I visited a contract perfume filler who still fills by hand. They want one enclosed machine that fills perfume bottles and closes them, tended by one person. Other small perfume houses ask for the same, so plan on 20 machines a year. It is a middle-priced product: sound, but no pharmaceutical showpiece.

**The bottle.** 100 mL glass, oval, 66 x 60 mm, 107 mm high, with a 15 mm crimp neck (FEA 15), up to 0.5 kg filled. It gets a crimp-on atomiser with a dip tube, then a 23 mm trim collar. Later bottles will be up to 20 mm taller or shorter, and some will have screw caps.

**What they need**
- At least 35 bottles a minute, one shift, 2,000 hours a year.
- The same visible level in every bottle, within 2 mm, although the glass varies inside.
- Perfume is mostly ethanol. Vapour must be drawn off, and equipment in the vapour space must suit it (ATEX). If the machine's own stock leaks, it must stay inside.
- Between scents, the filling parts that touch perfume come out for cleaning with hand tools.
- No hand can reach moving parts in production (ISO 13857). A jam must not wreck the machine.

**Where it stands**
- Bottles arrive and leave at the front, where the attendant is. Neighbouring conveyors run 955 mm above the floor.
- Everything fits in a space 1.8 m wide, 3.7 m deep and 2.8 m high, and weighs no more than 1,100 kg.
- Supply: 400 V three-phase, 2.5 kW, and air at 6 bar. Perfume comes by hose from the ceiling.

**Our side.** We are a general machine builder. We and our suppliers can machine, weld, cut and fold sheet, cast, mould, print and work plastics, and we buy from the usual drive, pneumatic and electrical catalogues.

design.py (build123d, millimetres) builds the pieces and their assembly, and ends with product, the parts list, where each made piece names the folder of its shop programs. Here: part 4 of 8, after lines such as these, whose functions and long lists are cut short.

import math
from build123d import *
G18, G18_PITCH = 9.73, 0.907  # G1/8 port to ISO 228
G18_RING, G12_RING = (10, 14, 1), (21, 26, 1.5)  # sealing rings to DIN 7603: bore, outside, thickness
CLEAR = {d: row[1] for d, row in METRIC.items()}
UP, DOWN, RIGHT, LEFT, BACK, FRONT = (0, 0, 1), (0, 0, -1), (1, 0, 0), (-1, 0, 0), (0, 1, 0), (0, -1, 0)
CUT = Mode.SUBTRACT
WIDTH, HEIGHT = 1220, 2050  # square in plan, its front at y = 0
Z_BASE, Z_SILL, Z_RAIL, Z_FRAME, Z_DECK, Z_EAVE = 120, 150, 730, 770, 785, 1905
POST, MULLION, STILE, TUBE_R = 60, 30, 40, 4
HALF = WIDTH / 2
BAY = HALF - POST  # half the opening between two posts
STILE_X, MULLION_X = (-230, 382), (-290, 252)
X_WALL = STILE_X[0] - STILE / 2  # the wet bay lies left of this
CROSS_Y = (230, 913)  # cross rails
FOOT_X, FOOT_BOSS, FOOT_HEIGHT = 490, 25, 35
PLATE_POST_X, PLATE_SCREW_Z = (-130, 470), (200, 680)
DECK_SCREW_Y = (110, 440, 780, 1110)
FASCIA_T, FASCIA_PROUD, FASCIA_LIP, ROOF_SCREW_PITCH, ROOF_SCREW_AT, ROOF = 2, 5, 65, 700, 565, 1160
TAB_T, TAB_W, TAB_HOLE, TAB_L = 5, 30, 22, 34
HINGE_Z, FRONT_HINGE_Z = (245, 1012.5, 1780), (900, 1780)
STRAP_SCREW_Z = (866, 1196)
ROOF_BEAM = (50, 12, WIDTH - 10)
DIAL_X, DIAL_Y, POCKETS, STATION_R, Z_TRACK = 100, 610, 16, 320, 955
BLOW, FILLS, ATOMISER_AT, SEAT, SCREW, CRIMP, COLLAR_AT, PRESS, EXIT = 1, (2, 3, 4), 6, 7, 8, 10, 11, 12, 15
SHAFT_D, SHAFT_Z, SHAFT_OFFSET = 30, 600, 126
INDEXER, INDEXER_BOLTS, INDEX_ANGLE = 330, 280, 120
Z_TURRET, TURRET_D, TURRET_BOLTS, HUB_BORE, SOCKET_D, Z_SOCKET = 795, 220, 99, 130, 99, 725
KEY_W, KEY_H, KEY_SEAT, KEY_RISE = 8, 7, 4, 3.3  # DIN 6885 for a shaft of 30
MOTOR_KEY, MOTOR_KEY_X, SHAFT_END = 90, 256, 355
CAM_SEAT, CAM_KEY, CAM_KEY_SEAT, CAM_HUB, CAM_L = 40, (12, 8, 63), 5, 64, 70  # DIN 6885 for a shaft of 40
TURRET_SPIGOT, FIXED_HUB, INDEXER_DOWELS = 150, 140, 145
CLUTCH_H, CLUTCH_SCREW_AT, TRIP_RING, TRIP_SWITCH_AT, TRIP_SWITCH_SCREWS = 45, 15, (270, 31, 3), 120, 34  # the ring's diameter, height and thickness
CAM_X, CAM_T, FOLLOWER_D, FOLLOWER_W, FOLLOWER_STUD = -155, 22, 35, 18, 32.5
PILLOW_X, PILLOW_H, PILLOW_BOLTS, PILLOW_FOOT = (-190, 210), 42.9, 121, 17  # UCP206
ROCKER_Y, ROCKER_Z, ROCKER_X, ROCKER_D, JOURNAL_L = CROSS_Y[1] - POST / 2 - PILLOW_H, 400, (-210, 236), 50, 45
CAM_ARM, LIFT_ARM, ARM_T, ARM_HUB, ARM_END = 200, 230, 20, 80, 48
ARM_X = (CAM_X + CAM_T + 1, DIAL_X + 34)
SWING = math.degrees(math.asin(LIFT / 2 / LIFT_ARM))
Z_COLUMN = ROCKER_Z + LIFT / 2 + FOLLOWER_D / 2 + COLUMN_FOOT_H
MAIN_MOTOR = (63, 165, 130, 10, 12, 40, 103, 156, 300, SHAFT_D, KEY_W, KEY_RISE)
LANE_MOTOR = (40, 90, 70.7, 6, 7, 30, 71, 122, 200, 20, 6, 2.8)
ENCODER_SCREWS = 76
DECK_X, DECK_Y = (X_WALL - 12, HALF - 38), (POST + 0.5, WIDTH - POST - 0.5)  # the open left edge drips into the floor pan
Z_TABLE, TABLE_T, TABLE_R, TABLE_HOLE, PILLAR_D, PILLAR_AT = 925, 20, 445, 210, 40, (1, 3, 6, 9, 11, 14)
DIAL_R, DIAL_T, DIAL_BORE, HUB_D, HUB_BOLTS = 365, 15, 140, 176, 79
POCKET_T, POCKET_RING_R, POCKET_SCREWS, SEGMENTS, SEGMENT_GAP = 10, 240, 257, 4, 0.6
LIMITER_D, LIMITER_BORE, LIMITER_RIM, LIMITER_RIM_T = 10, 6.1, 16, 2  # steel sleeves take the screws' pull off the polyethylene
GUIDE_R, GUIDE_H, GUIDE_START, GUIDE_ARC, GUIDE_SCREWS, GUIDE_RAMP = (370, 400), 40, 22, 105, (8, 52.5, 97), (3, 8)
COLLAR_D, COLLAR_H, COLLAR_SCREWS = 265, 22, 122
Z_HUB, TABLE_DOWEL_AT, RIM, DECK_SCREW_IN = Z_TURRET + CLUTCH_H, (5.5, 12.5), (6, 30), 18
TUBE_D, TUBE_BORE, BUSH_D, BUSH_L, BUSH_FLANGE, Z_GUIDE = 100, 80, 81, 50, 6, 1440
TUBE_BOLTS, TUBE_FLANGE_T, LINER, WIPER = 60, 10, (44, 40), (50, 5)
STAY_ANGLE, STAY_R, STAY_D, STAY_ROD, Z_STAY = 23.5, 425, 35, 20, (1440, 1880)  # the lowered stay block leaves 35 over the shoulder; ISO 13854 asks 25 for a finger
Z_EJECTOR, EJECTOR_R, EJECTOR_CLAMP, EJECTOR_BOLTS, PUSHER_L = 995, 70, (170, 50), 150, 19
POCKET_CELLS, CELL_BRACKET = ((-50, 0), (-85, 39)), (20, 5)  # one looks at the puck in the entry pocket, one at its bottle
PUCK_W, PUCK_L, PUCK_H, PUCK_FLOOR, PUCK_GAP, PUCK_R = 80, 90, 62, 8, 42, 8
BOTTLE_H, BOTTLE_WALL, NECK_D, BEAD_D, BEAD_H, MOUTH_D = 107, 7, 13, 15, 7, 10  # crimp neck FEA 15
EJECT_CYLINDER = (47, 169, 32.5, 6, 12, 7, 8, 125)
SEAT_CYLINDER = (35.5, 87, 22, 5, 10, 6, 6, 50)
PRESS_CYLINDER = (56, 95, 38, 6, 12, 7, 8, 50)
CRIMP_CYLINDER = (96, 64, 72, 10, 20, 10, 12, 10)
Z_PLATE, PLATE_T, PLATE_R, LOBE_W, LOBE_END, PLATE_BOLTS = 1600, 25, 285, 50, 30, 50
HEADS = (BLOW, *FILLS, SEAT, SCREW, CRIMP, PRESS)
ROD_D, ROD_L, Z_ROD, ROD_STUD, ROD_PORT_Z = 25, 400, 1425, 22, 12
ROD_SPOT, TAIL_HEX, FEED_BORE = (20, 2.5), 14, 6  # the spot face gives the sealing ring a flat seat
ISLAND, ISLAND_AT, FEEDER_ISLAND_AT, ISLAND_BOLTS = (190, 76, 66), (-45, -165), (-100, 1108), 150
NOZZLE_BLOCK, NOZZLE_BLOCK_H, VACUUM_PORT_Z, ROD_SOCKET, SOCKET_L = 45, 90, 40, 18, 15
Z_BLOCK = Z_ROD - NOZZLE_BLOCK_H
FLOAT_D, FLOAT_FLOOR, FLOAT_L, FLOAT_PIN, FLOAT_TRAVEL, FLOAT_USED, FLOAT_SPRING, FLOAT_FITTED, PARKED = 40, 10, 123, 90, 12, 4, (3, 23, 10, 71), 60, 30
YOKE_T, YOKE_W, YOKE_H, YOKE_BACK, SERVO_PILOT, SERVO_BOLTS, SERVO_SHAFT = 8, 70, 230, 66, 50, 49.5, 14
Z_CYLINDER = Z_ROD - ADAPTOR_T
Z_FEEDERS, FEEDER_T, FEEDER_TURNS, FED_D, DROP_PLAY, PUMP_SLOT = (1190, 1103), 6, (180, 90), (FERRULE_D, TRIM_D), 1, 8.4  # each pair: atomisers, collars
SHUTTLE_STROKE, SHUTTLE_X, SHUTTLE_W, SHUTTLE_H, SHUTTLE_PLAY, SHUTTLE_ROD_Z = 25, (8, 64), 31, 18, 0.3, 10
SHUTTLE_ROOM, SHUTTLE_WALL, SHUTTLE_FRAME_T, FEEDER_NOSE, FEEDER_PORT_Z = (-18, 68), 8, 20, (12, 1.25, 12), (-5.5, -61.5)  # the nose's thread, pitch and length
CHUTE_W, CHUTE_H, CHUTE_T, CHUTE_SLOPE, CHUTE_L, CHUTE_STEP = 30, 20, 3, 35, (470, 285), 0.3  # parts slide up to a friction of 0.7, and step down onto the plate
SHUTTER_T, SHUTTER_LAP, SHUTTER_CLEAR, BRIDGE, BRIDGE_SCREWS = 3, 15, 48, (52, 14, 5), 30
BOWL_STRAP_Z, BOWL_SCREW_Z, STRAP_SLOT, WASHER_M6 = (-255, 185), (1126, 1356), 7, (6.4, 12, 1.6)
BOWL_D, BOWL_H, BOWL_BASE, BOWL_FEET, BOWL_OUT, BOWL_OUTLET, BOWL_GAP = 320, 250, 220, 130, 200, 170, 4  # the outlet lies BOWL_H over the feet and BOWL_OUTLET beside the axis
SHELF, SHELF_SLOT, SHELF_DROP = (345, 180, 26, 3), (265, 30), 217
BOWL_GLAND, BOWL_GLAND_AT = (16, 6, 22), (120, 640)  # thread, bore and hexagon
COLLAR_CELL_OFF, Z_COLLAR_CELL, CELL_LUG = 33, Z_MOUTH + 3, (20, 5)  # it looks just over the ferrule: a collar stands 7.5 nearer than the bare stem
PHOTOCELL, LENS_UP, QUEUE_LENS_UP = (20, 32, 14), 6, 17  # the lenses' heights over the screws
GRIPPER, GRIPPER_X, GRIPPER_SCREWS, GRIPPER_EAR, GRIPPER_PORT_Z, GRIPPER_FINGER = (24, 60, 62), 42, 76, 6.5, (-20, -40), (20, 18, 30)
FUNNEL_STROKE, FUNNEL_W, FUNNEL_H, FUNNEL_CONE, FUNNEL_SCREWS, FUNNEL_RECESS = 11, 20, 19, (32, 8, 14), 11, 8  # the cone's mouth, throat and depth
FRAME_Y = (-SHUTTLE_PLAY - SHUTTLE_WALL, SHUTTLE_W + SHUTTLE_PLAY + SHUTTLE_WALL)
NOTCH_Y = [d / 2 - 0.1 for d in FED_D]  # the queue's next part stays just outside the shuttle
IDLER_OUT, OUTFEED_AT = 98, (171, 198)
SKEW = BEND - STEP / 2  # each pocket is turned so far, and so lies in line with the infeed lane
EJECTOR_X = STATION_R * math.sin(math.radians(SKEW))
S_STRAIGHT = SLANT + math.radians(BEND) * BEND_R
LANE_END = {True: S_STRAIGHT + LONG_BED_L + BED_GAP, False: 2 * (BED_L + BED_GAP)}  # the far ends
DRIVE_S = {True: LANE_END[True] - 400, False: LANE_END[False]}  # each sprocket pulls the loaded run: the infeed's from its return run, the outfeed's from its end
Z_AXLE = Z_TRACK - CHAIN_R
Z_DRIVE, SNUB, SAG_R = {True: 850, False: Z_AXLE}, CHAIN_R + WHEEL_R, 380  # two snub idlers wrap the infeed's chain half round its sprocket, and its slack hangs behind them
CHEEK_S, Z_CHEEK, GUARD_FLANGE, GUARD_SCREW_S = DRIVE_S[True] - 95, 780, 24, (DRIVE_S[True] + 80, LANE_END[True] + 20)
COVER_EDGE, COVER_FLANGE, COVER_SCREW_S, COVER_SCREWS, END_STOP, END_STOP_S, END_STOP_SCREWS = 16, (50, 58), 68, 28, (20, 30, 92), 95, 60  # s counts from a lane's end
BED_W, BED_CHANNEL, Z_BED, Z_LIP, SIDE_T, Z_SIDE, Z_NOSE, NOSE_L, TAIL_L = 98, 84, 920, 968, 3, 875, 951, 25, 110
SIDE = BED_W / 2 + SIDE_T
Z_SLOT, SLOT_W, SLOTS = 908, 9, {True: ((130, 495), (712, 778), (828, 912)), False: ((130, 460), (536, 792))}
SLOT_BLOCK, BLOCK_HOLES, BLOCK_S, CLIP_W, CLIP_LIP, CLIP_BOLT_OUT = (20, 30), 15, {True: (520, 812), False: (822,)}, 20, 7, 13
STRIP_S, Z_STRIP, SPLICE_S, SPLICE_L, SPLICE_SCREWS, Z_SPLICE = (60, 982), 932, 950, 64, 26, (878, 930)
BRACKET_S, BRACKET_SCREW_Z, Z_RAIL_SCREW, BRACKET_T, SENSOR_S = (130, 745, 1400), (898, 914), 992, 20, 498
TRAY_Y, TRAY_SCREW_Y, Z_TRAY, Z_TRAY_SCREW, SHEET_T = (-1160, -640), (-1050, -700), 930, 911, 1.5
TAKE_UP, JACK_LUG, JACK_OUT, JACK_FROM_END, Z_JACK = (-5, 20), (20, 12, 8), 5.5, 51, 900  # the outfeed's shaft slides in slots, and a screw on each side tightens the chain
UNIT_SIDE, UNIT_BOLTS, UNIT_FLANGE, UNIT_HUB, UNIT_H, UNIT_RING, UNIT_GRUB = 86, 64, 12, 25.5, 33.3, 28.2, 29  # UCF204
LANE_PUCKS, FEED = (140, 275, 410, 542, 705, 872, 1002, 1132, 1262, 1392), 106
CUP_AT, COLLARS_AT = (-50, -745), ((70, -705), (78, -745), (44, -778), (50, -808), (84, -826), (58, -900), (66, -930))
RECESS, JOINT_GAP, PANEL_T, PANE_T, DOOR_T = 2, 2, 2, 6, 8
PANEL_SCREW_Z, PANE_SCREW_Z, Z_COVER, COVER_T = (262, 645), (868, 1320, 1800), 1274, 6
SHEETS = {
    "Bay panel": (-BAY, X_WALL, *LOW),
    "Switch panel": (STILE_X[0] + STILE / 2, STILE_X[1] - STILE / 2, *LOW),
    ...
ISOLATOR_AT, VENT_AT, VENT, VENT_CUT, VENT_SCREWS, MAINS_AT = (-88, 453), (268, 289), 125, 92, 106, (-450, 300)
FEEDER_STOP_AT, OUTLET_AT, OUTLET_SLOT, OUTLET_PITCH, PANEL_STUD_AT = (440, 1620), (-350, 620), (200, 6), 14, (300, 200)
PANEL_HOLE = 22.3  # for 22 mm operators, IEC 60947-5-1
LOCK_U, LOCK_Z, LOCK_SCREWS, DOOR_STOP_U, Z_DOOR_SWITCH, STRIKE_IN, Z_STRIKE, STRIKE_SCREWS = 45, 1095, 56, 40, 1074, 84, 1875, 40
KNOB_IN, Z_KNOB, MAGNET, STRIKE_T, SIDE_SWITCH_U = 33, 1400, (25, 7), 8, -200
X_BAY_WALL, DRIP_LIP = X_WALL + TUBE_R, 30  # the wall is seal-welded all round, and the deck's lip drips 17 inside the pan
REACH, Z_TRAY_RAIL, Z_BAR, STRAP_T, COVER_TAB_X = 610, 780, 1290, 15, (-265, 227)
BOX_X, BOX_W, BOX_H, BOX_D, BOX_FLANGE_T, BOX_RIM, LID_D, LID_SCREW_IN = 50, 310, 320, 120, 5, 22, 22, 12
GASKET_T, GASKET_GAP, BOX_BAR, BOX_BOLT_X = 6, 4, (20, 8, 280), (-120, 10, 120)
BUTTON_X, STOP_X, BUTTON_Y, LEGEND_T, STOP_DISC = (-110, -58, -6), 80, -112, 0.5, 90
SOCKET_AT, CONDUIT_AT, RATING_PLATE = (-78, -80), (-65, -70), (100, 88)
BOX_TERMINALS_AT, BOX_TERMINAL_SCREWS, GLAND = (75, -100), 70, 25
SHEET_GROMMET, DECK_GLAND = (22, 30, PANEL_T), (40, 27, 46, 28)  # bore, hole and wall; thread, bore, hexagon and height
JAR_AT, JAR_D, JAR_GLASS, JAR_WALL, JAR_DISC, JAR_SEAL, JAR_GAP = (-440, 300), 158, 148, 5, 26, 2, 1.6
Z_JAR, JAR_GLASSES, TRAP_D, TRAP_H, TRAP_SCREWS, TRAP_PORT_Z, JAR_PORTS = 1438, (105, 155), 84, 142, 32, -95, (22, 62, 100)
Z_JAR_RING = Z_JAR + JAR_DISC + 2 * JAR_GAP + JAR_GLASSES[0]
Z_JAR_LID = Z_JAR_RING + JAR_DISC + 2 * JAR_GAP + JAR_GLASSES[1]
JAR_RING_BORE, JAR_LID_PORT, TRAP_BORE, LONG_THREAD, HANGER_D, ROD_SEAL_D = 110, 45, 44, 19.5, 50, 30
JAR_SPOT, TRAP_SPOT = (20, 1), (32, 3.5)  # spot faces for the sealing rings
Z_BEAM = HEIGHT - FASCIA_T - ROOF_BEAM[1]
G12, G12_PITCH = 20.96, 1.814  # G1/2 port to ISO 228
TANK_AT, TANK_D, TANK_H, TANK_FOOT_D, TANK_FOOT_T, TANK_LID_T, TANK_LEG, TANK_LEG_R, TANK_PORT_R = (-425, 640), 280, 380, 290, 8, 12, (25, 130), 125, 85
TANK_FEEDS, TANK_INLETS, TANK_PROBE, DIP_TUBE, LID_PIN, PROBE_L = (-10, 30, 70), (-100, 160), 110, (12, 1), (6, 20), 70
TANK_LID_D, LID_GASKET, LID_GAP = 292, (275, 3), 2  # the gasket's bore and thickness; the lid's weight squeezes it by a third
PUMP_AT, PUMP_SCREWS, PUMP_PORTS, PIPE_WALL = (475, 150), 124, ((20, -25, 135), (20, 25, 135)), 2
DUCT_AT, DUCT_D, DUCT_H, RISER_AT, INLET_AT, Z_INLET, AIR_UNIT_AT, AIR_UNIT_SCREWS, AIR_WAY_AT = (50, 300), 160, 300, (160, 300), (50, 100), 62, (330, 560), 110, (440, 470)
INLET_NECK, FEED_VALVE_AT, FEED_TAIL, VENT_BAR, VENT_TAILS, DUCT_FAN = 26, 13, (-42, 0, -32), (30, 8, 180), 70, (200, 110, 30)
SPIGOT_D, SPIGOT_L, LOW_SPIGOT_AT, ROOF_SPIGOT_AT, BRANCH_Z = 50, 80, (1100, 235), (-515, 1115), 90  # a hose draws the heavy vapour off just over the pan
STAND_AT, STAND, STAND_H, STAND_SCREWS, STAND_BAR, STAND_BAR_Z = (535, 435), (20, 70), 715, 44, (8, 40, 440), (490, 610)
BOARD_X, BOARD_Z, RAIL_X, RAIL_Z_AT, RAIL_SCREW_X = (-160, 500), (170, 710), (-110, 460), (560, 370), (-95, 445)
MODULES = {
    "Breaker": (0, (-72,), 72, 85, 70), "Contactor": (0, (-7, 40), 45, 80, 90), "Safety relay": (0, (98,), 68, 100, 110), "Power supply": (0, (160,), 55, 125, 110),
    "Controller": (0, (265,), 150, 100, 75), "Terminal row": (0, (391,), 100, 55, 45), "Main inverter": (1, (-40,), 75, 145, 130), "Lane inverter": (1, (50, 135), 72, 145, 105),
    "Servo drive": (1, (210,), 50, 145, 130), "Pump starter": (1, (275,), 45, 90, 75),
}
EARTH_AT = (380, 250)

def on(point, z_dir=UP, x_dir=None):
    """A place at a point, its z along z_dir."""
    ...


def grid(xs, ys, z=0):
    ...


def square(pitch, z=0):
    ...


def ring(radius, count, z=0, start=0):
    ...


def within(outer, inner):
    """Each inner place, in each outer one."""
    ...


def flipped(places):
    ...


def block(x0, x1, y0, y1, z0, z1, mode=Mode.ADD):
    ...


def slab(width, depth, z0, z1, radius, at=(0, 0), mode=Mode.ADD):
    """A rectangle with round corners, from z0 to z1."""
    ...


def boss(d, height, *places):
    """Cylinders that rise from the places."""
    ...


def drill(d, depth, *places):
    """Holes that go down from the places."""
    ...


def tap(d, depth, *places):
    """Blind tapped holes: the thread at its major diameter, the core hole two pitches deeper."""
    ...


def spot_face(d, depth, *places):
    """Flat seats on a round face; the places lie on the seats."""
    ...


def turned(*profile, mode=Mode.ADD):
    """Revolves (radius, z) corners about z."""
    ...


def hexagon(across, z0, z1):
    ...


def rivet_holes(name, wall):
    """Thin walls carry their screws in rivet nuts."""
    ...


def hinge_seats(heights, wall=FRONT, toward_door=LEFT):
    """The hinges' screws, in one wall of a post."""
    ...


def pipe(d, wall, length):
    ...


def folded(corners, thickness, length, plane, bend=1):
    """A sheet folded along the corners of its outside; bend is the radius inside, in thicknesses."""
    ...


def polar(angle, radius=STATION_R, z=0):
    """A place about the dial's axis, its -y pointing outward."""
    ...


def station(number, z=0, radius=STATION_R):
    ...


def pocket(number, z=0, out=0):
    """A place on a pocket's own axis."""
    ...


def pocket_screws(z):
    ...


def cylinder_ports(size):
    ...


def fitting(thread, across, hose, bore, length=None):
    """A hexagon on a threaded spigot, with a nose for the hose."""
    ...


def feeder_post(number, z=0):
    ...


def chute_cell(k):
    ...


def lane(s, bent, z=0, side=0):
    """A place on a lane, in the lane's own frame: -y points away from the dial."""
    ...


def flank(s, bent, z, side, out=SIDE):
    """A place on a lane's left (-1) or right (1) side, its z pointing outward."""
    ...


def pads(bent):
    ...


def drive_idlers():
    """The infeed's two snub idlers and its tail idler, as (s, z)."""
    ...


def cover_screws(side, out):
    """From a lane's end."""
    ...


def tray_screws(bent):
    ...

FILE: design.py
# ---- Vacuum jar, tank and roof

def jar_disc(bore, spigots):
    """A disc with spigots that centre the glass."""
    boss(JAR_D, JAR_DISC)
    for z in spigots:
        boss(JAR_GLASS - 2 * JAR_WALL - 1, 5, Pos(0, 0, z))
    if bore:
        drill(bore, JAR_DISC + 10, Pos(0, 0, JAR_DISC + 5))


def jar_ports():
    return [Rot(0, 0, angle) * on((JAR_D / 2 - JAR_SPOT[1], 0, JAR_DISC / 2), RIGHT) for angle in JAR_PORTS]


def make_jar_base():
    with BuildPart() as base:
        jar_disc(0, [JAR_DISC])
        tap(10, 22, Pos(0, 0, JAR_DISC + 5))
        drill(10, JAR_DISC + 5, Pos(0, 15, JAR_DISC + 5))
        drill(CLEAR[6], JAR_DISC + 5, *ring(TRAP_SCREWS, 2, JAR_DISC + 5))
    return base.part


def make_jar_ring():
    with BuildPart() as middle:
        jar_disc(JAR_RING_BORE, [-5, JAR_DISC])
        spot_face(*JAR_SPOT, *jar_ports())
        drill(G18, LONG_THREAD + 1.5, *jar_ports())
        drill(8.8, (JAR_D - JAR_RING_BORE) / 2 + 3, *jar_ports())
    return middle.part


def make_jar_lid():
    with BuildPart() as lid:
        jar_disc(CLEAR[10], [-5])
        drill(ROD_SEAL_D, JAR_GAP, Pos(0, 0, JAR_DISC))
        drill(G18, LONG_THREAD + 1.5, *ring(JAR_LID_PORT, 2, JAR_DISC))
        drill(8.8, JAR_DISC + 5, *ring(JAR_LID_PORT, 2, JAR_DISC))
    return lid.part


def make_jar_trap():
    """Collects the overflow, which the return pump draws back to the tank against the vacuum."""
    port = on((TRAP_D / 2 - TRAP_SPOT[1], 0, TRAP_PORT_Z), RIGHT)
    with BuildPart() as trap:
        turned((TRAP_BORE / 2, 0), (TRAP_D / 2, 0), (TRAP_D / 2, 2 - TRAP_H), (TRAP_D / 2 - 2, -TRAP_H), (0, -TRAP_H), (0, TRAP_PORT_Z - 15), (TRAP_BORE / 2, TRAP_PORT_Z - 15))
        tap(6, 18, *ring(TRAP_SCREWS, 2))
        spot_face(*TRAP_SPOT, port)
        drill(G12, TRAP_D / 2, port)
    return trap.part


def make_jar_seal():
    return pipe(JAR_GLASS + 2, JAR_WALL + 1.4, JAR_SEAL)


def make_trap_gasket():
    with BuildPart() as gasket:
        add(pipe(TRAP_D, (TRAP_D - TRAP_BORE) / 2, JAR_SEAL))
        drill(CLEAR[6], JAR_SEAL, *ring(TRAP_SCREWS, 2, JAR_SEAL))
    return gasket.part


def make_rod_seal():
    return pipe(ROD_SEAL_D - 2, (ROD_SEAL_D - 2 - 10) / 2, JAR_SEAL)


def make_jar_hanger():
    """Also the tie rod's nut: turned by a bar, it squeezes the jar's seals."""
    height = Z_BEAM - Z_JAR_LID - JAR_DISC
    with BuildPart() as hanger:
        boss(HANGER_D, height)
        tap(10, 26, Pos(0, 0, height), Rot(180, 0, 0))
        drill(8, HANGER_D, on((HANGER_D / 2, 0, height - 60), RIGHT))
    return hanger.part


def tank_ports(angles, z=0):
    return [Rot(0, 0, angle) * Pos(TANK_PORT_R, 0, z) for angle in angles]


def make_tank_shell():
    return pipe(TANK_D, PIPE_WALL, TANK_H)


def make_tank_foot():
    with BuildPart() as foot:
        boss(TANK_FOOT_D, TANK_FOOT_T)
        drill(G12, TANK_FOOT_T, Pos(0, 0, TANK_FOOT_T))
    return foot.part


def make_tank_leg():
    with BuildPart() as leg:
        boss(*TANK_LEG)
    return leg.part


def make_drain_valve():
    """Ends flush with the tank's floor."""
    with BuildPart() as valve:
        add(fitting(G12, 24, 16, 12, TANK_FOOT_T))
        boss(30, 44, Pos(0, 0, 6))
        boss(16, 70)
        boss(10, 26, on((0, 0, 28), LEFT))
        block(-30, -26, -35, 10, 20, 36)  # lever
        drill(12, 70, Pos(0, 0, 70))
    return valve.part


def make_return_pump():
    """Its outlet is screwed into the tank's lid."""
    with BuildPart() as pump:
        add(fitting(G12, 24, 16, 12))
        boss(60, 70, Pos(0, 0, 20))
        boss(16, 110)
        drill(12, 110, Pos(0, 0, 110))
    return pump.part


def make_level_probe():
    with BuildPart() as probe:
        turned((0, -PROBE_L), (3, -PROBE_L), (3, -LONG_THREAD), (G18 / 2, -LONG_THREAD), (G18 / 2, 0), (6, 0), (6, 40), (0, 40))
        add(hexagon(14, 0, 8))
    return probe.part


def make_overflow_trap():
    """Its ball floats up and shuts the pump's hose before liquid gets there."""
    with BuildPart() as trap:
        add(fitting(G18, 17, 8, 5, LONG_THREAD))
        boss(36, 50, Pos(0, 0, 10))
        boss(8, 80)
        drill(5, 80, Pos(0, 0, 80))
    return trap.part


def make_tank_lid():
    with BuildPart() as lid:
        boss(TANK_LID_D, TANK_LID_T)
        drill(G18, TANK_LID_T, *tank_ports((*TANK_FEEDS, TANK_PROBE), TANK_LID_T))
        drill(G12, TANK_LID_T, *tank_ports(TANK_INLETS, TANK_LID_T))
        drill(G18, TANK_LID_T, Pos(0, 0, TANK_LID_T))  # vent
    return lid.part


def make_lid_gasket():
    """Closed-cell EPDM; the tank then breathes only through its vent."""
    bore, thick = LID_GASKET
    return pipe(TANK_LID_D, (TANK_LID_D - bore) / 2, thick)


def make_lid_pin():
    """Three of them centre the lid, which lifts off for cleaning."""
    with BuildPart() as pin:
        boss(*LID_PIN)
    return pin.part


def make_float_valve():
    """Screwed into the lid from below; its float is inside the shroud."""
    with BuildPart() as valve:
        turned((6, 20), (8, 20), (8, 0), (G12 / 2, 0), (G12 / 2, -TANK_LID_T), (16, -TANK_LID_T), (16, -30), (30, -36), (30, -130), (28, -130), (28, -40), (6, -40))
    return valve.part


def make_dip_tube():
    return pipe(*DIP_TUBE, TANK_H - 10)


def make_vacuum_pump():
    with BuildPart() as pump:
        slab(PUMP_SCREWS + 24, 100, 0, 8, 6)
        slab(96, 110, 8, 135, 8)
        boss(84, 70, on((-48, 0, 75), LEFT))
        drill(CLEAR[8], 8, *grid([PUMP_SCREWS / 2], (-35, 35), 8))
        drill(G18, 9, *[Pos(*port) for port in PUMP_PORTS])
    return pump.part


def make_roof():
    at = lambda *points: [Pos(x, y - HALF, FASCIA_T) for x, y in points]
    with BuildPart() as roof:
        slab(ROOF, ROOF, 0, FASCIA_T, 5)
        drill(CLEAR[5], FASCIA_T, *at(*[(p.position.X, p.position.Y) for p in AT["Roof screw"]]))
        rivet_holes("Roof", FASCIA_T)
        drill(DUCT_D - 10, FASCIA_T, *at(DUCT_AT))
        drill(SPIGOT_D + 0.2, FASCIA_T, *at(ROOF_SPIGOT_AT))
        drill(PANEL_HOLE, FASCIA_T, *at(INLET_AT, JAR_AT))
        drill(SHEET_GROMMET[1], FASCIA_T, *at(AIR_WAY_AT))
    return roof.part


def make_vapour_duct():
    with BuildPart() as duct:
        add(pipe(DUCT_D, PIPE_WALL, DUCT_H))
        drill(SPIGOT_D + 0.2, DUCT_D / 4, on((0, DUCT_D / 2, BRANCH_Z), BACK))
    return duct.part


def make_vapour_spigot():
    return pipe(SPIGOT_D, PIPE_WALL, SPIGOT_L)


def make_hose_riser():
    """A perforated channel to which the supply hoses are tied."""
    with BuildPart() as riser:
        folded([(-15, 16), (-15, 0), (15, 0), (15, 16)], FASCIA_T, DUCT_H, Plane.XY)
        drill(8, FASCIA_T, *[on((0, 0, z), FRONT) for z in range(25, DUCT_H, 25)])
    return riser.part


def make_inlet_valve():
    """A ball valve on a bulkhead elbow; the hose comes from +x."""
    run = on((-14, 0, Z_INLET), RIGHT)
    with BuildPart() as valve:
        boss(G12, INLET_NECK, Rot(180, 0, 0))
        add(hexagon(30, 0, 10))
        boss(26, Z_INLET)
        boss(28, 85, run)
        boss(38, 36, run * Pos(0, 0, 45))
        boss(22, 120, run)
        boss(12, 38, Pos(49, 0, Z_INLET))
        slab(70, 16, Z_INLET + 36, Z_INLET + 41, 5, (24, 0))  # lever
        boss(29, 9, run * Pos(0, 0, 109))  # hose clip
        boss(9, 22, on((99.5, -11, Z_INLET + 17), BACK))
        drill(14, Z_INLET + 7 + INLET_NECK, Pos(0, 0, Z_INLET + 7))
        drill(14, 110, run * Pos(0, 0, 120))
    return valve.part


def make_feed_valve():
    """Shuts the supply at a high level in the tank, and at every stop."""
    tail = on(FEED_TAIL, LEFT)
    with BuildPart() as valve:
        add(hexagon(27, -18, 0))
        slab(36, 36, -48, -18, 4)
        slab(30, 30, -88, -48, 4)  # coil
        boss(16, -FEED_TAIL[0], tail * Rot(180, 0, 0))
        drill(G12, 15, Pos())
        drill(12, 38, Pos())
        drill(12, -FEED_TAIL[0], tail)
    return valve.part


def make_vent_bar():
    """Lies across the duct's mouth, and carries the pump's exhaust and the tank's vent."""
    wide, thick, length = VENT_BAR
    with BuildPart() as bar:
        block(-wide / 2, wide / 2, -thick, 0, -length / 2, length / 2)
        drill(G18, thick, *[on((0, 0, z), BACK) for z in (-VENT_TAILS / 2, VENT_TAILS / 2)])
    return bar.part


def make_duct_fan():
    """Its collar clamps the duct, and the works' exhaust pipe goes on its spigot."""
    (d, high, spigot), r = DUCT_FAN, DUCT_D / 2
    with BuildPart() as fan:
        turned((r, -spigot), (r + 3, -spigot), (r + 3, 0), (d / 2, 20), (d / 2, high - 20), (r, high), (r, high + spigot), (r - 3, high + spigot), (r - 3, 0), (r, 0))
        boss(70, 60, Pos(0, 0, 25))
        with Locations(*ring(r - 24, 5, high / 2)):
            Box(50, 3, 40, rotation=(35, 0, 0))
        block(-30, 30, d / 2 - 8, d / 2 + 25, 30, 80)  # terminal box
    return fan.part


def make_air_unit():
    with BuildPart() as air:
        slab(AIR_UNIT_SCREWS + 20, 50, 0, 3, 4)
        block(-40, 40, -25, -22, 0, 130)
        block(-45, 45, -22, 22, 85, 130)
        boss(38, 70, Pos(-22, 0, 15))  # filter bowl
        boss(34, 35, Pos(-22, 0, 130))  # regulator
        block(8, 38, -15, 15, 130, 160)  # dump valve
        drill(CLEAR[5], 3, *ring(AIR_UNIT_SCREWS / 2, 2, 3))
    return air.part


def make_stand_post():
    thick, wide = STAND
    with BuildPart() as post:
        block(-thick / 2, thick / 2, -wide / 2, wide / 2, 0, STAND_H)
        tap(8, 20, *flipped(ring(STAND_SCREWS / 2, 2, 0, 90)))
        drill(6, thick, *[on((-thick / 2, y, z), LEFT) for y in (-STAND_SCREWS / 2, STAND_SCREWS / 2) for z in STAND_BAR_Z])
    return post.part


def make_stand_bar():
    thick, high, length = STAND_BAR
    with BuildPart() as bar:
        slab(length, high, 0, thick, 3, ((STAND[1] - length) / 2, 0))
        drill(CLEAR[6], thick, *ring(STAND_SCREWS / 2, 2, thick))
    return bar.part


# ---- Electrical plate

def make_mounting_plate():
    """x and y are the machine's x and z."""
    with BuildPart() as plate:
        slab(BOARD_X[1] - BOARD_X[0], BOARD_Z[1] - BOARD_Z[0], 0, PANEL_T, 5, (sum(BOARD_X) / 2, sum(BOARD_Z) / 2))
        drill(CLEAR[6], PANEL_T, *grid(PLATE_POST_X, PLATE_SCREW_Z, PANEL_T))
        rivet_holes("Mounting plate", PANEL_T)
        drill(CLEAR[6], PANEL_T, Pos(*EARTH_AT, PANEL_T))
    return plate.part


def make_top_hat_rail():
    """35 x 7.5 to EN 60715."""
    with BuildPart() as rail:
        block(*RAIL_X, -13.5, 13.5, 0, 7.5)
        block(*RAIL_X, -17.5, 17.5, 6.5, 7.5)
        block(*RAIL_X, -12.5, 12.5, 1, 7.5, CUT)
        drill(CLEAR[5], 1, *grid(RAIL_SCREW_X, [0], 1))
    return rail.part


def module(name):
    """A unit that clips to the rail, with a row of terminals above and below."""
    _, _, width, height, depth = MODULES[name]
    terminals = [10 * k - 5 * (width // 10 - 1) for k in range(width // 10)]
    with BuildPart() as case:
        block(-width / 2, width / 2, -height / 2, height / 2, 4, depth - 18)
        block(-width / 2, width / 2, 16 - height / 2, height / 2 - 16, 4, depth)
        block(-width / 2, width / 2, -17.5, 17.5, 6.5, 7.5, CUT)
        block(-width / 2, width / 2, -16.9, 16.9, 4, 7.5, CUT)
        drill(5, 4, *grid(terminals, (8 - height / 2, height / 2 - 8), depth - 18))
    return case.part


LANES = {True: Pos(DIAL_X, DIAL_Y) * pocket(0, 0, IDLER_OUT), False: Pos(*OUTFEED_AT)}  # infeed, outfeed
BOTH = [(bent, side) for bent in LANES for side in (-1, 1)]
ON_LANE = [Pos(DIAL_X, DIAL_Y) * pocket(0, Z_TRACK, FEED)] + [LANES[True] * lane(s, True, Z_TRACK) for s in LANE_PUCKS]
ON_TRAY = [Pos(x, y, Z_TRAY + 13) for x, y in COLLARS_AT]
# The cabinet's four faces (front, right, rear, left): x runs along the face, y up and z out.
TURNS = [Pos(0, HALF) * Rot(0, 0, 90 * k) for k in range(4)]
FACES = within(TURNS, Pos(0, -HALF) * Rot(90, 0, 0))
ALONG_X, ALONG_Y = on((0, 0, 0), RIGHT, BACK), on((0, 0, 0), BACK, LEFT)
SILL_Z, RAIL_Z = (Z_BASE + Z_SILL) / 2, (Z_RAIL + Z_FRAME) / 2
DECK_RAIL_X = (X_WALL + POST / 2, HALF - POST / 2)
# The thread, and the seats in the piece's own frame, of the rivet nuts in each piece
RIVET_SEATS = {
    "Left post": (5, hinge_seats(HINGE_Z)),
    "Door post": (5, hinge_seats(FRONT_HINGE_Z) + hinge_seats(FRONT_HINGE_Z, RIGHT, BACK)),
    "Rear post": (5, hinge_seats(FRONT_HINGE_Z, BACK)),
    "Deck rail": (6, [on((DECK_SCREW_IN, Z_FRAME - RAIL_Z, y - POST), BACK) for y in DECK_SCREW_Y]),
    "Plate post": (6, [on((0, -STILE / 2, z - Z_SILL), FRONT) for z in PLATE_SCREW_Z]),
    "Mullion": (6, [on((0, -MULLION / 2, z - Z_FRAME), FRONT) for z in STRAP_SCREW_Z]),
    "Side mullion": (6, [on((0, -MULLION / 2, z - Z_FRAME), FRONT) for z in BOWL_SCREW_Z]),
    "Fascia": (5, grid((-ROOF_SCREW_PITCH / 2, ROOF_SCREW_PITCH / 2), [HALF + FASCIA_PROUD - ROOF_SCREW_AT], HEIGHT - Z_EAVE)),
}
DIAL = Pos(DIAL_X, DIAL_Y)
MAIN = Pos(DIAL_X, DIAL_Y + SHAFT_OFFSET, SHAFT_Z)
MAIN_FLANGE = MAIN * Pos(INDEXER / 2) * ALONG_X
MAIN_END = MAIN_FLANGE * Pos(0, 0, MAIN_MOTOR[5] + MAIN_MOTOR[6])
LIFT_CAM = MAIN * Pos(CAM_X - DIAL_X) * ALONG_X
ROCKER = Pos(0, ROCKER_Y, ROCKER_Z) * Rot(-SWING, 0, 0)
ARMS = [ROCKER * Pos(ARM_X[0]) * ALONG_X, ROCKER * Pos(ARM_X[1]) * ALONG_X * Rot(0, 0, 90)]
ROLLERS = flipped([ARMS[0] * Pos(0, CAM_ARM), ARMS[1] * Pos(0, LIFT_ARM)])
PILLOWS = [on((x, ROCKER_Y + PILLOW_H, ROCKER_Z), FRONT, UP) for x in PILLOW_X]
PILLOW_RINGS = within(PILLOWS, on((0, 0, PILLOW_H), FRONT, UP))
ON_DIAL = [DIAL * pocket(k, Z_TRACK) for k in range(EXIT)]  # the exit pocket is empty
MOUTHS = within(ON_DIAL, Pos(0, 0, PUCK_FLOOR + BOTTLE_H))
GUIDES = [DIAL * polar(GUIDE_START + k * GUIDE_ARC, 0, Z_TABLE) for k in range(3)]
ANVILS = [DIAL * station(k, Z_TABLE) for k in (CRIMP, PRESS)]
EJECTOR_CLAMPS = within(DIAL * station(EXIT, Z_EJECTOR, 0) * Rot(0, 0, -SKEW), [Pos(), Rot(0, 0, 180)])
CLAMP_FACE = EJECTOR_CLAMPS[0] * on((0, -EJECTOR_R, 0), FRONT, RIGHT)
EJECTOR, CELL_SEATS = CLAMP_FACE * Pos(EJECTOR_X), [CLAMP_FACE * Pos(*at) for at in POCKET_CELLS]
PUSHER = EJECTOR * Pos(0, 0, EJECT_CYLINDER[1] + EJECT_CYLINDER[5])
HEAD = {k: DIAL * station(k) for k in HEADS}
CLAMPS = within(list(HEAD.values()), Pos(0, 0, Z_PLATE + PLATE_T))
NOZZLES = [HEAD[k] for k in (BLOW, *FILLS)]
SCREW_HEAD = HEAD[SCREW] * Pos(0, 0, PARKED)
FLOATS = [HEAD[CRIMP], SCREW_HEAD]
INVERTED = Pos(0, 0, Z_CYLINDER) * Rot(0, 180, 0)
SEATER, PRESSER, CRIMPER = [HEAD[k] * INVERTED for k in (SEAT, PRESS, CRIMP)]
PUNCHES = [place * Pos(0, 0, size[1] + size[5]) for place, size in ((SEATER, SEAT_CYLINDER), (PRESSER, PRESS_CYLINDER))]
SERVO = SCREW_HEAD * Pos(0, 0, Z_ROD - YOKE_H + YOKE_T)
STAY = DIAL * polar(STAY_ANGLE, STAY_R, Z_PLATE)
COLUMN_BUSHES = [DIAL * on((0, 0, Z_SOCKET + BUSH_FLANGE), DOWN), DIAL * Pos(0, 0, Z_GUIDE)]
TRIP_SWITCH = DIAL * polar(-TRIP_SWITCH_AT, TRIP_RING[0] / 2 + 12, Z_DECK)
VALVES, FEEDER_VALVES = DIAL * Pos(*ISLAND_AT, Z_PLATE + PLATE_T), Pos(*FEEDER_ISLAND_AT, Z_DECK + MULLION)
FEED_SEATS = within(NOZZLES, on((0, ROD_SPOT[1] - ROD_D / 2, Z_ROD + ROD_PORT_Z), FRONT))
FEED_PORTS = within(FEED_SEATS, Pos(0, 0, G18_RING[2]))
VACUUM_PORTS = within(NOZZLES, on((0, -NOZZLE_BLOCK / 2, Z_BLOCK + VACUUM_PORT_Z), FRONT))
AIR_PORTS = within(PRESSER, cylinder_ports(PRESS_CYLINDER)) + within(CRIMPER, cylinder_ports(CRIMP_CYLINDER)) + within(EJECTOR, cylinder_ports(EJECT_CYLINDER))
FEEDER_STATIONS = (ATOMISER_AT, COLLAR_AT)
FEEDERS = [Pos((DIAL * station(k, z)).position) * Rot(0, 0, turn) * Pos(0, -y) for k, z, turn, y in zip(FEEDER_STATIONS, Z_FEEDERS, FEEDER_TURNS, NOTCH_Y)]
FEEDER_CYLINDERS = within(FEEDERS, on((SHUTTLE_ROOM[1] + FEEDER_NOSE[2], SHUTTLE_W / 2, SHUTTLE_ROD_Z), LEFT, FRONT))
SLOPE = math.tan(math.radians(CHUTE_SLOPE))

CHUTES = within(FEEDERS, Pos(SHUTTLE_STROKE, FRAME_Y[0], CHUTE_STEP) * Rot(-CHUTE_SLOPE, 0, 0) * Pos(0, -CHUTE_T * SLOPE))
CHUTE_CELLS = [place * chute_cell(k) for k, place in enumerate(CHUTES)]
FEEDER_CLAMPS = flipped([DIAL * feeder_post(k, z - FEEDER_T) * Rot(0, 0, 90) for k, z in zip(FEEDER_STATIONS, Z_FEEDERS)])
COLLAR_CELL = FEEDERS[1] * on((0, NOTCH_Y[1] + COLLAR_CELL_OFF + PHOTOCELL[2], Z_COLLAR_CELL - LENS_UP - Z_FEEDERS[1]), FRONT, RIGHT)
# The rear and the right side, each with x along it and -y out; the chutes' ends there, and their floors' heights at the shutters
FEEDER_SIDES = within([TURNS[2], TURNS[1]], Pos(0, -HALF))
CHUTE_FOOT, CHUTE_TIP = [[(side.inverse() * place * Pos(0, -share * length)).position for side, place, length in zip(FEEDER_SIDES, CHUTES, CHUTE_L)] for share in (0, 1)]
Z_GATES = [foot.Z + (foot.Y + STRAP_T - SHUTTER_T) * SLOPE for foot in CHUTE_FOOT]
BOWL_STRAPS = [side * Pos(0, 0, z) for side, z in zip(FEEDER_SIDES, Z_GATES)]
SHUTTERS = [strap * on((foot.X, SHUTTER_T - STRAP_T, 0), FRONT, RIGHT) for strap, foot in zip(BOWL_STRAPS, CHUTE_FOOT)]
SHELVES = within(BOWL_STRAPS, Pos(0, -BOWL_OUT, -SHELF_DROP))
BOWLS = [shelf * Pos(foot.X + BOWL_OUTLET) for shelf, foot in zip(SHELVES, CHUTE_FOOT)]
SIDE_MULLIONS = [FEEDER_SIDES[1] * Pos(0, MULLION / 2, Z_FRAME), FEEDER_SIDES[0] * Pos(0, MULLION / 2, Z_EAVE) * Rot(0, 180, 0)]  # the rear one stands on its head, for the higher bowl
STRAP_WASHERS = within(within(SIDE_MULLIONS[::-1], RIVET_SEATS["Side mullion"][1]), Pos(0, 0, STRAP_T))
GRIPPER_TOP = DIAL * station(ATOMISER_AT, Z_FEEDERS[0] - FEEDER_T) * Pos(GRIPPER_X)
FINGERS = within(GRIPPER_TOP * Pos(0, 0, -GRIPPER[2]), within([Pos(), Rot(0, 0, 180)], Pos(0, FUNNEL_W / 2 + FUNNEL_STROKE)))
FUNNEL_AT = within(GRIPPER_TOP, grid([-GRIPPER_X], (FUNNEL_STROKE, -FUNNEL_STROKE), -GRIPPER[2] - GRIPPER_FINGER[2] - FUNNEL_H))
SMALL_PORTS = within(SEATER, cylinder_ports(SEAT_CYLINDER)) + within(FEEDER_CYLINDERS, [on((0, 7, z), BACK) for z in FEEDER_PORT_Z]) + within(GRIPPER_TOP, [on((GRIPPER[0] / 2, 0, z), RIGHT) for z in GRIPPER_PORT_Z])
TRAY_X = ((LANES[True] * lane(S_STRAIGHT, True)).position.X + SIDE, OUTFEED_AT[0] - SIDE)
IDLERS = [LANES[bent] * flank(0, bent, Z_AXLE, 1, 0) for bent in LANES]
DRIVE_IDLERS = [LANES[True] * flank(s, True, z, 1, 0) for s, z in drive_idlers()]
LANE_COVERS, DRIVE_GUARD = [LANES[bent] * lane(LANE_END[bent], bent) for bent in LANES], LANES[True] * lane(CHEEK_S, True)
END_STOP_SEATS = grid((-END_STOP_SCREWS / 2, END_STOP_SCREWS / 2), [-END_STOP_S], Z_TRACK)
LANE_SHAFTS = [LANES[bent] * flank(DRIVE_S[bent], bent, Z_DRIVE[bent], 1, 0) * Rot(0, 0, 90) for bent in LANES]
LANE_MOTORS, LANE_BEARINGS = within(LANE_SHAFTS, Pos(0, 0, SIDE)), within(LANE_SHAFTS, Pos(0, 0, -SIDE) * Rot(0, 180, 0))
JACK_LUGS = [LANES[False] * lane(DRIVE_S[False] - JACK_FROM_END - JACK_LUG[2], False, Z_JACK) * on((side * SIDE, 0, 0), BACK, (0, 0, side)) for side in (-1, 1)]
JACK_REACH = [JACK_FROM_END + JACK_LUG[2] - flange / 2 for flange in (UNIT_SIDE, LANE_MOTOR[1])]
PADS = [LANES[bent] * lane(s, bent) for bent in LANES for s in pads(bent)]
INNER_PADS, OUTER_PADS = PADS[0::3], PADS[2::3]
BRACKETS = [LANES[False] * flank(s, False, 0, side) for s, side in (*zip(BRACKET_S, (1, 1, 1)), (SENSOR_S, -1))]
SPLICE = LANES[True] * flank(SPLICE_S, True, sum(Z_SPLICE) / 2, -1)
BLOCK_SEATS = {bent: [flank(s, bent, Z_SLOT, -1) for s in BLOCK_S[bent]] for bent in LANES}
SLOT_BLOCKS = [LANES[bent] * seat * Rot(0, -90, 0) * Pos(0, 0, BLOCK_HOLES / 2) for bent in LANES for seat in BLOCK_SEATS[bent]]
RAIL_CLIPS = within(SLOT_BLOCKS[::2], Pos(0, 0, BLOCK_HOLES / 2))
RIVET_SEATS.update({
    "Infeed left side": (5, within(LANES[True].inverse() * SPLICE, ring(SPLICE_SCREWS / 2, 2)) + BLOCK_SEATS[True]),
    "Infeed right side": (5, [flank(s, True, Z_TRAY_SCREW, 1) for s in tray_screws(True)]),
    "Outfeed left side": (5, [flank(s, False, Z_TRAY_SCREW, -1) for s in tray_screws(False)] + [flank(SENSOR_S, False, z, -1) for z in BRACKET_SCREW_Z] + BLOCK_SEATS[False]),
    "Outfeed right side": (5, [flank(s, False, z, 1) for s in BRACKET_S for z in BRACKET_SCREW_Z]),
    "Infeed cover": (5, cover_screws(-1, BED_W / 2) + cover_screws(1, BED_W / 2)),
    "Outfeed cover": (5, cover_screws(-1, BED_W / 2) + cover_screws(1, BED_W / 2) + END_STOP_SEATS),
    "Drive guard": (5, [flank(s - CHEEK_S, False, Z_CHEEK + GUARD_FLANGE / 2, side, BED_W / 2) for s in GUARD_SCREW_S for side in (-1, 1)]),
})
# The faces that each sheet lies in; the rear bay panel repeats the front's.
FACE_OF = {
    "Bay panel": [FACES[0], FACES[2] * Pos(BAY - X_WALL)], "Switch panel": FACES[:1], "Corner panel": FACES[:1], "Side panel": FACES[1:2], "Rear panel": FACES[2:3],
    "Left pane": FACES[:1], "Middle pane": FACES[:1], "Collar pane": FACES[1:2], "Atomiser pane": FACES[2:3],
}
SHEET_AT = {name: within(faces, Pos(0, 0, -RECESS - SHEETS[name][4])) for name, faces in FACE_OF.items()}
PANELS, PANES = [name for name in SHEETS if "panel" in name], [name for name in SHEETS if "panel" not in name]
# Each door's face, where on it the door shuts, the side that it hangs on, and its hinges' heights
DOORWAYS = [(FACES[3], 0, 1, HINGE_Z), (FACES[3], 0, -1, HINGE_Z), (FACES[0], MULLION_X[1] + MULLION / 2, 1, FRONT_HINGE_Z), *[(face, -MULLION / 2, -1, FRONT_HINGE_Z) for face in FACES[1:3]]]
DOOR_AT = [face * Pos(side * (BAY - 1), 0, -DOOR_T * (side > 0)) * Rot(0, 180 * (side > 0), 0) for face, _, side, _ in DOORWAYS]
HINGES = [face * Pos(side * (BAY - 1), z) * Rot(0, 0, 180 * (side > 0)) for face, _, side, heights in DOORWAYS for z in heights]
LOCKS = within(FACES[3], grid((LOCK_U, -LOCK_U), [LOCK_Z]))
STRIKES = [face * Pos(edge + side * STRIKE_IN, Z_STRIKE) for face, edge, side, _ in DOORWAYS]
KNOBS = [face * Pos(edge + side * KNOB_IN, Z_KNOB) for face, edge, side, _ in DOORWAYS[2:]]
SWITCH_TABS = [FACES[3] * Pos(SIDE_SWITCH_U, Z_EAVE - TAB_HOLE, -DOOR_T) * Rot(0, 0, -90),
               *[face * Pos(edge + side * TAB_HOLE, Z_DOOR_SWITCH, -DOOR_T) * Rot(0, 0, 180 * (side < 0)) for face, edge, side, _ in DOORWAYS[2:]]]
MAGNET_TABS = within(STRIKES, Pos(0, Z_EAVE - TAB_HOLE - Z_STRIKE, -DOOR_T - STRIKE_T - MAGNET[1] - 0.1) * Rot(0, 0, -90))
EAVE_TABS = MAGNET_TABS + SWITCH_TABS[:1]
FEEDER_STOPS = within(SHEET_AT["Collar pane"] + SHEET_AT["Atomiser pane"], Pos(*FEEDER_STOP_AT, PANE_T + LEGEND_T))
EARTH_STUDS = [on((STILE_X[1], POST, PANEL_STUD_AT[1]), BACK), *flipped(within(SHEET_AT["Switch panel"], Pos(*PANEL_STUD_AT)))]
DOOR_STOPS = [*[FACES[3] * Pos(u, Z_SILL + TAB_HOLE, -DOOR_T) * Rot(0, 0, 90) for u in (DOOR_STOP_U, -DOOR_STOP_U)], *SWITCH_TABS[1:]]
COVER_TABS = [*[Pos(x, MULLION + TAB_HOLE - REACH, Z_COVER) * Rot(0, 0, 90) for x in COVER_TAB_X], *[Pos(x, -STRAP_T - TAB_HOLE, Z_COVER) * Rot(0, 0, -90) for x in MULLION_X]]
STRAPS = within(FACES[0], grid(MULLION_X, [0]))
FRONT_TUBES = grid(MULLION_X, [MULLION / 2 - REACH], Z_TRAY_RAIL)
BOX = FACES[0] * Pos(BOX_X, Z_BAR + BOX_H / 2, REACH)
BOX_BACK = BOX * Pos(0, 0, -BOX_D) * Rot(0, 180, 0)
LID = BOX_BACK * Pos(0, 0, BOX_FLANGE_T + GASKET_GAP + LID_D)
BUTTONS, STOP = within(BOX, grid(BUTTON_X, [BUTTON_Y], LEGEND_T)), BOX * Pos(STOP_X, BUTTON_Y, LEGEND_T)
SOCKET = BOX * on((-BOX_W / 2, *SOCKET_AT), LEFT, UP)
ISOLATOR, FAN = [SHEET_AT["Switch panel"][0] * Pos(*at, PANEL_T) for at in (ISOLATOR_AT, VENT_AT)]
BOX_TERMINALS = BOX * on((BOX_TERMINALS_AT[0], SHEET_T - BOX_H / 2, BOX_TERMINALS_AT[1]), BACK, RIGHT)
MAINS = SHEET_AT["Rear panel"][0] * Pos(*MAINS_AT, PANEL_T)
BOWL_GLANDS = within(SHEET_AT["Rear panel"] + SHEET_AT["Side panel"], Pos(*BOWL_GLAND_AT, PANEL_T))
BOX_BOLTS = grid([BOX_X + x for x in BOX_BOLT_X], [MULLION / 2 - REACH], Z_BAR)
JAR, TANK, PUMP = Pos(*JAR_AT), Pos(*TANK_AT, Z_SILL + PANEL_T + TANK_LEG[1]), Pos(*PUMP_AT, Z_DECK)
TANK_TOP = TANK * Pos(0, 0, TANK_FOOT_T + TANK_H + LID_GAP + TANK_LID_T)
Z_ROOF = HEIGHT + FASCIA_T
JAR_SEATS, TRAP_SEAT = within(JAR * Pos(0, 0, Z_JAR_RING), jar_ports()), JAR * on((TRAP_D / 2 - TRAP_SPOT[1], 0, Z_JAR - JAR_GAP + TRAP_PORT_Z), RIGHT)
JAR_TAILS, LID_PORTS = within(JAR_SEATS, Pos(0, 0, G18_RING[2])), within(JAR, ring(JAR_LID_PORT, 2, Z_JAR_LID + JAR_DISC))
TRAP_TAIL, PUMP_TAILS = TRAP_SEAT * Pos(0, 0, G12_RING[2]), [PUMP * Pos(*port) for port in PUMP_PORTS]
FEED_VALVE, FAN_SEAT = Pos(*INLET_AT, Z_ROOF - FEED_VALVE_AT), Pos(*DUCT_AT, Z_ROOF + DUCT_H)
SPIGOTS = [Pos(X_BAY_WALL - SPIGOT_D / 2, *LOW_SPIGOT_AT), Pos(*ROOF_SPIGOT_AT, Z_ROOF - SPIGOT_L / 2), Pos(*DUCT_AT, Z_ROOF) * on((0, DUCT_D / 2 - 8, BRANCH_Z), BACK)]
STAND_BARS = [on((STAND_AT[0] - STAND[0] / 2, STAND_AT[1], Z_DECK + z), LEFT, FRONT) for z in STAND_BAR_Z]
BOARD = FACES[0] * Pos(0, 0, STILE / 2 - CROSS_Y[0])
RIVET_SEATS["Roof"] = (5, within(Pos(AIR_UNIT_AT[0], AIR_UNIT_AT[1] - HALF), ring(AIR_UNIT_SCREWS / 2, 2, FASCIA_T)))
RIVET_SEATS["Mounting plate"] = (5, grid(RAIL_SCREW_X, RAIL_Z_AT, PANEL_T))
MODULE_AT = {name: within(BOARD, grid(xs, [RAIL_Z_AT[rail]], PANEL_T)) for name, (rail, xs, *_) in MODULES.items()}

# Where each copy stands.
AT = {
    # Frame
    "Left post": [Pos(POST / 2 - HALF, POST / 2, Z_BASE) * Rot(0, 0, -90), Pos(POST / 2 - HALF, WIDTH - POST / 2, Z_EAVE) * Rot(180, 0, 0) * Rot(0, 0, -90)],
    "Door post": [Pos(HALF - POST / 2, POST / 2, Z_BASE)],
    "Rear post": [Pos(HALF - POST / 2, WIDTH - POST / 2, Z_BASE)],
    "Sill": within(TURNS, Pos(-BAY, POST / 2 - HALF, SILL_Z) * ALONG_X),
    "Foot rail": within(grid([-BAY], CROSS_Y, SILL_Z), ALONG_X),
    "Foot boss": grid((-FOOT_X, FOOT_X), CROSS_Y, Z_BASE),
    "Waist rail": within(TURNS[::2], Pos(-BAY, POST / 2 - HALF, RAIL_Z) * ALONG_X),
    "Deck rail": within(grid(DECK_RAIL_X, [POST], RAIL_Z), ALONG_Y),
    "Cross rail": within(grid([X_WALL + POST], CROSS_Y, RAIL_Z), ALONG_X),
    "Stile": [*grid(STILE_X, [POST / 2], Z_SILL), Pos(STILE_X[0], WIDTH - POST / 2, Z_SILL)],
    "Plate post": grid(PLATE_POST_X, CROSS_Y[:1], Z_SILL),
    "Rocker post": grid(PILLOW_X, CROSS_Y[1:], Z_SILL),
    "Mullion": grid(MULLION_X, [MULLION / 2], Z_FRAME),
    "Side mullion": SIDE_MULLIONS,
    "Fascia": within(TURNS, Pos(0, -HALF - FASCIA_PROUD, Z_EAVE)),
    "Roof beam": [Pos(JAR_AT[0], HALF - ROOF_BEAM[2] / 2, HEIGHT - FASCIA_T) * ALONG_Y],
    "Foot": grid((-FOOT_X, FOOT_X), CROSS_Y, FOOT_HEIGHT),
    "Foot nut": flipped(grid((-FOOT_X, FOOT_X), CROSS_Y, Z_BASE - 5)),
    # Main drive
    "Indexer case": [DIAL],
    "Indexer cam": [MAIN],
    "Indexer turret": [DIAL],
    "Indexer screw": within(DIAL, square(INDEXER_BOLTS, Z_DECK)),
    "Indexer dowel": within(DIAL, ring(INDEXER_DOWELS, 1, Z_DECK - 30)),
    "Diamond pin": within(DIAL, ring(INDEXER_DOWELS, 1, Z_FRAME, 180)),
    "Main gear motor": [MAIN_FLANGE],
    "Main gear output": [MAIN_FLANGE],
    "Main motor bolt": within(MAIN_FLANGE, square(MAIN_MOTOR[2], MAIN_MOTOR[4])),
    "Long key": [MAIN * Pos(MOTOR_KEY_X, 0, SHAFT_D / 2 - KEY_SEAT)],
    "Encoder": [MAIN_END],
    "Encoder screw": within(MAIN_END, ring(ENCODER_SCREWS / 2, 2, 2, 90)),
    "Lift cam": [LIFT_CAM],
    "Cam washer": flipped([LIFT_CAM]),
    "Cam screw": flipped([LIFT_CAM * Pos(0, 0, -5)]),
    "Short key": [LIFT_CAM * on((0, CAM_SEAT / 2 - CAM_KEY_SEAT, CAM_L / 2), BACK, UP)],
    "Rocker shaft": [ROCKER * Pos(ROCKER_X[0]) * ALONG_X],
    "Cam arm": ARMS[:1],
    "Lift arm": ARMS[1:],
    "Cam follower": ROLLERS,
    "Follower nut": flipped(within(ROLLERS, Pos(0, 0, -ARM_T))),
    "Pillow block": PILLOWS,
    "Pillow ring": PILLOW_RINGS,
    "Pillow set screw": within(PILLOW_RINGS, on((SHAFT_D / 2 + 6, 0, 18.5), RIGHT)),
    "Post sleeve": within(PILLOWS, ring(PILLOW_BOLTS / 2, 2, -POST)),
    "Pillow bolt": within(PILLOWS, ring(PILLOW_BOLTS / 2, 2, PILLOW_FOOT)),
    "Pillow nut": flipped(within(PILLOWS, ring(PILLOW_BOLTS / 2, 2, -POST))),
    "Column": [DIAL * Pos(0, 0, Z_COLUMN)],
    "Column foot": flipped([DIAL * Pos(0, 0, Z_COLUMN)]),
    "Lift spring": [DIAL * Pos(0, 0, Z_COLUMN)],
    # Table and dial
    "Deck": [DIAL * Pos(0, 0, Z_FRAME)],
    "Deck screw": grid([x - DECK_SCREW_IN for x in DECK_RAIL_X], DECK_SCREW_Y, Z_DECK),
    "Long rim": within(grid(DECK_X[:1], (DECK_Y[0] - RIM[0] / 2, DECK_Y[1] + RIM[0] / 2), Z_FRAME), ALONG_X),
    "Side rim": [Pos(DECK_X[1] + RIM[0] / 2, POST, Z_FRAME) * ALONG_Y],
    "Deck collar": [DIAL * Pos(0, 0, Z_DECK)],
    "Deck collar screw": within(DIAL, ring(COLLAR_SCREWS, 3, Z_DECK + COLLAR_H)),
    "Pillar": [DIAL * station(k, Z_DECK) for k in PILLAR_AT],
    "Table": [DIAL * Pos(0, 0, Z_TABLE)],
    "Table screw": [DIAL * station(k, Z_TABLE) for k in PILLAR_AT],
    "Table dowel": [DIAL * station(k, Z_FRAME) for k in TABLE_DOWEL_AT],
    "Outer guide": GUIDES,
    "Guide sleeve": within(GUIDES, [polar(a, sum(GUIDE_R) / 2) for a in GUIDE_SCREWS]),
    "Guide screw": within(GUIDES, [polar(a, sum(GUIDE_R) / 2, POCKET_T + LIMITER_RIM_T) for a in GUIDE_SCREWS]),
    "Anvil": ANVILS,
    "Anvil screw": within(ANVILS, Pos(0, 0, 5)),
    "Overload clutch": [DIAL * Pos(0, 0, Z_TURRET)],
    "Clutch screw": within(DIAL, ring(TURRET_BOLTS, 6, Z_HUB - 15, CLUTCH_SCREW_AT)),
    "Trip switch": [TRIP_SWITCH],
    "Trip switch screw": within(TRIP_SWITCH, ring(TRIP_SWITCH_SCREWS / 2, 2, 6)),
    "Dial hub": [DIAL * Pos(0, 0, Z_HUB)],
    "Hub screw": within(DIAL, ring(TURRET_BOLTS, 6, Z_HUB + 15) + ring(HUB_BOLTS, 6, Z_TRACK)),
    "Hub dowel": within(DIAL, ring(TURRET_BOLTS, 1, Z_TURRET - 12, CLUTCH_SCREW_AT + 30) + ring(TURRET_BOLTS, 1, Z_HUB - 12, 30) + ring(HUB_BOLTS, 1, Z_TRACK - DIAL_T - 12, 30)),
    "Dial": [DIAL * Pos(0, 0, Z_TRACK)],
    "Pocket segment": within(DIAL, ring(0, SEGMENTS, Z_TRACK)),
    "Pocket sleeve": within(DIAL, pocket_screws(Z_TRACK)),
    "Pocket screw": within(DIAL, pocket_screws(Z_TRACK + POCKET_T + LIMITER_RIM_T)),
    "Centre tube": [DIAL * Pos(0, 0, Z_SOCKET + BUSH_FLANGE)],
    "Tube flange": [DIAL * Pos(0, 0, Z_TURRET)],
    "Tube screw": within(DIAL, ring(TUBE_BOLTS, 4, Z_TURRET + TUBE_FLANGE_T)),
    "Column bush": COLUMN_BUSHES,
    "Column liner": within(COLUMN_BUSHES, Pos(0, 0, -LINER[1] - 2)),
    "Column wiper": within(COLUMN_BUSHES, Pos(0, 0, BUSH_FLANGE - WIPER[1])),
    "Stay post": [DIAL * polar(STAY_ANGLE, STAY_R, Z_TABLE)],
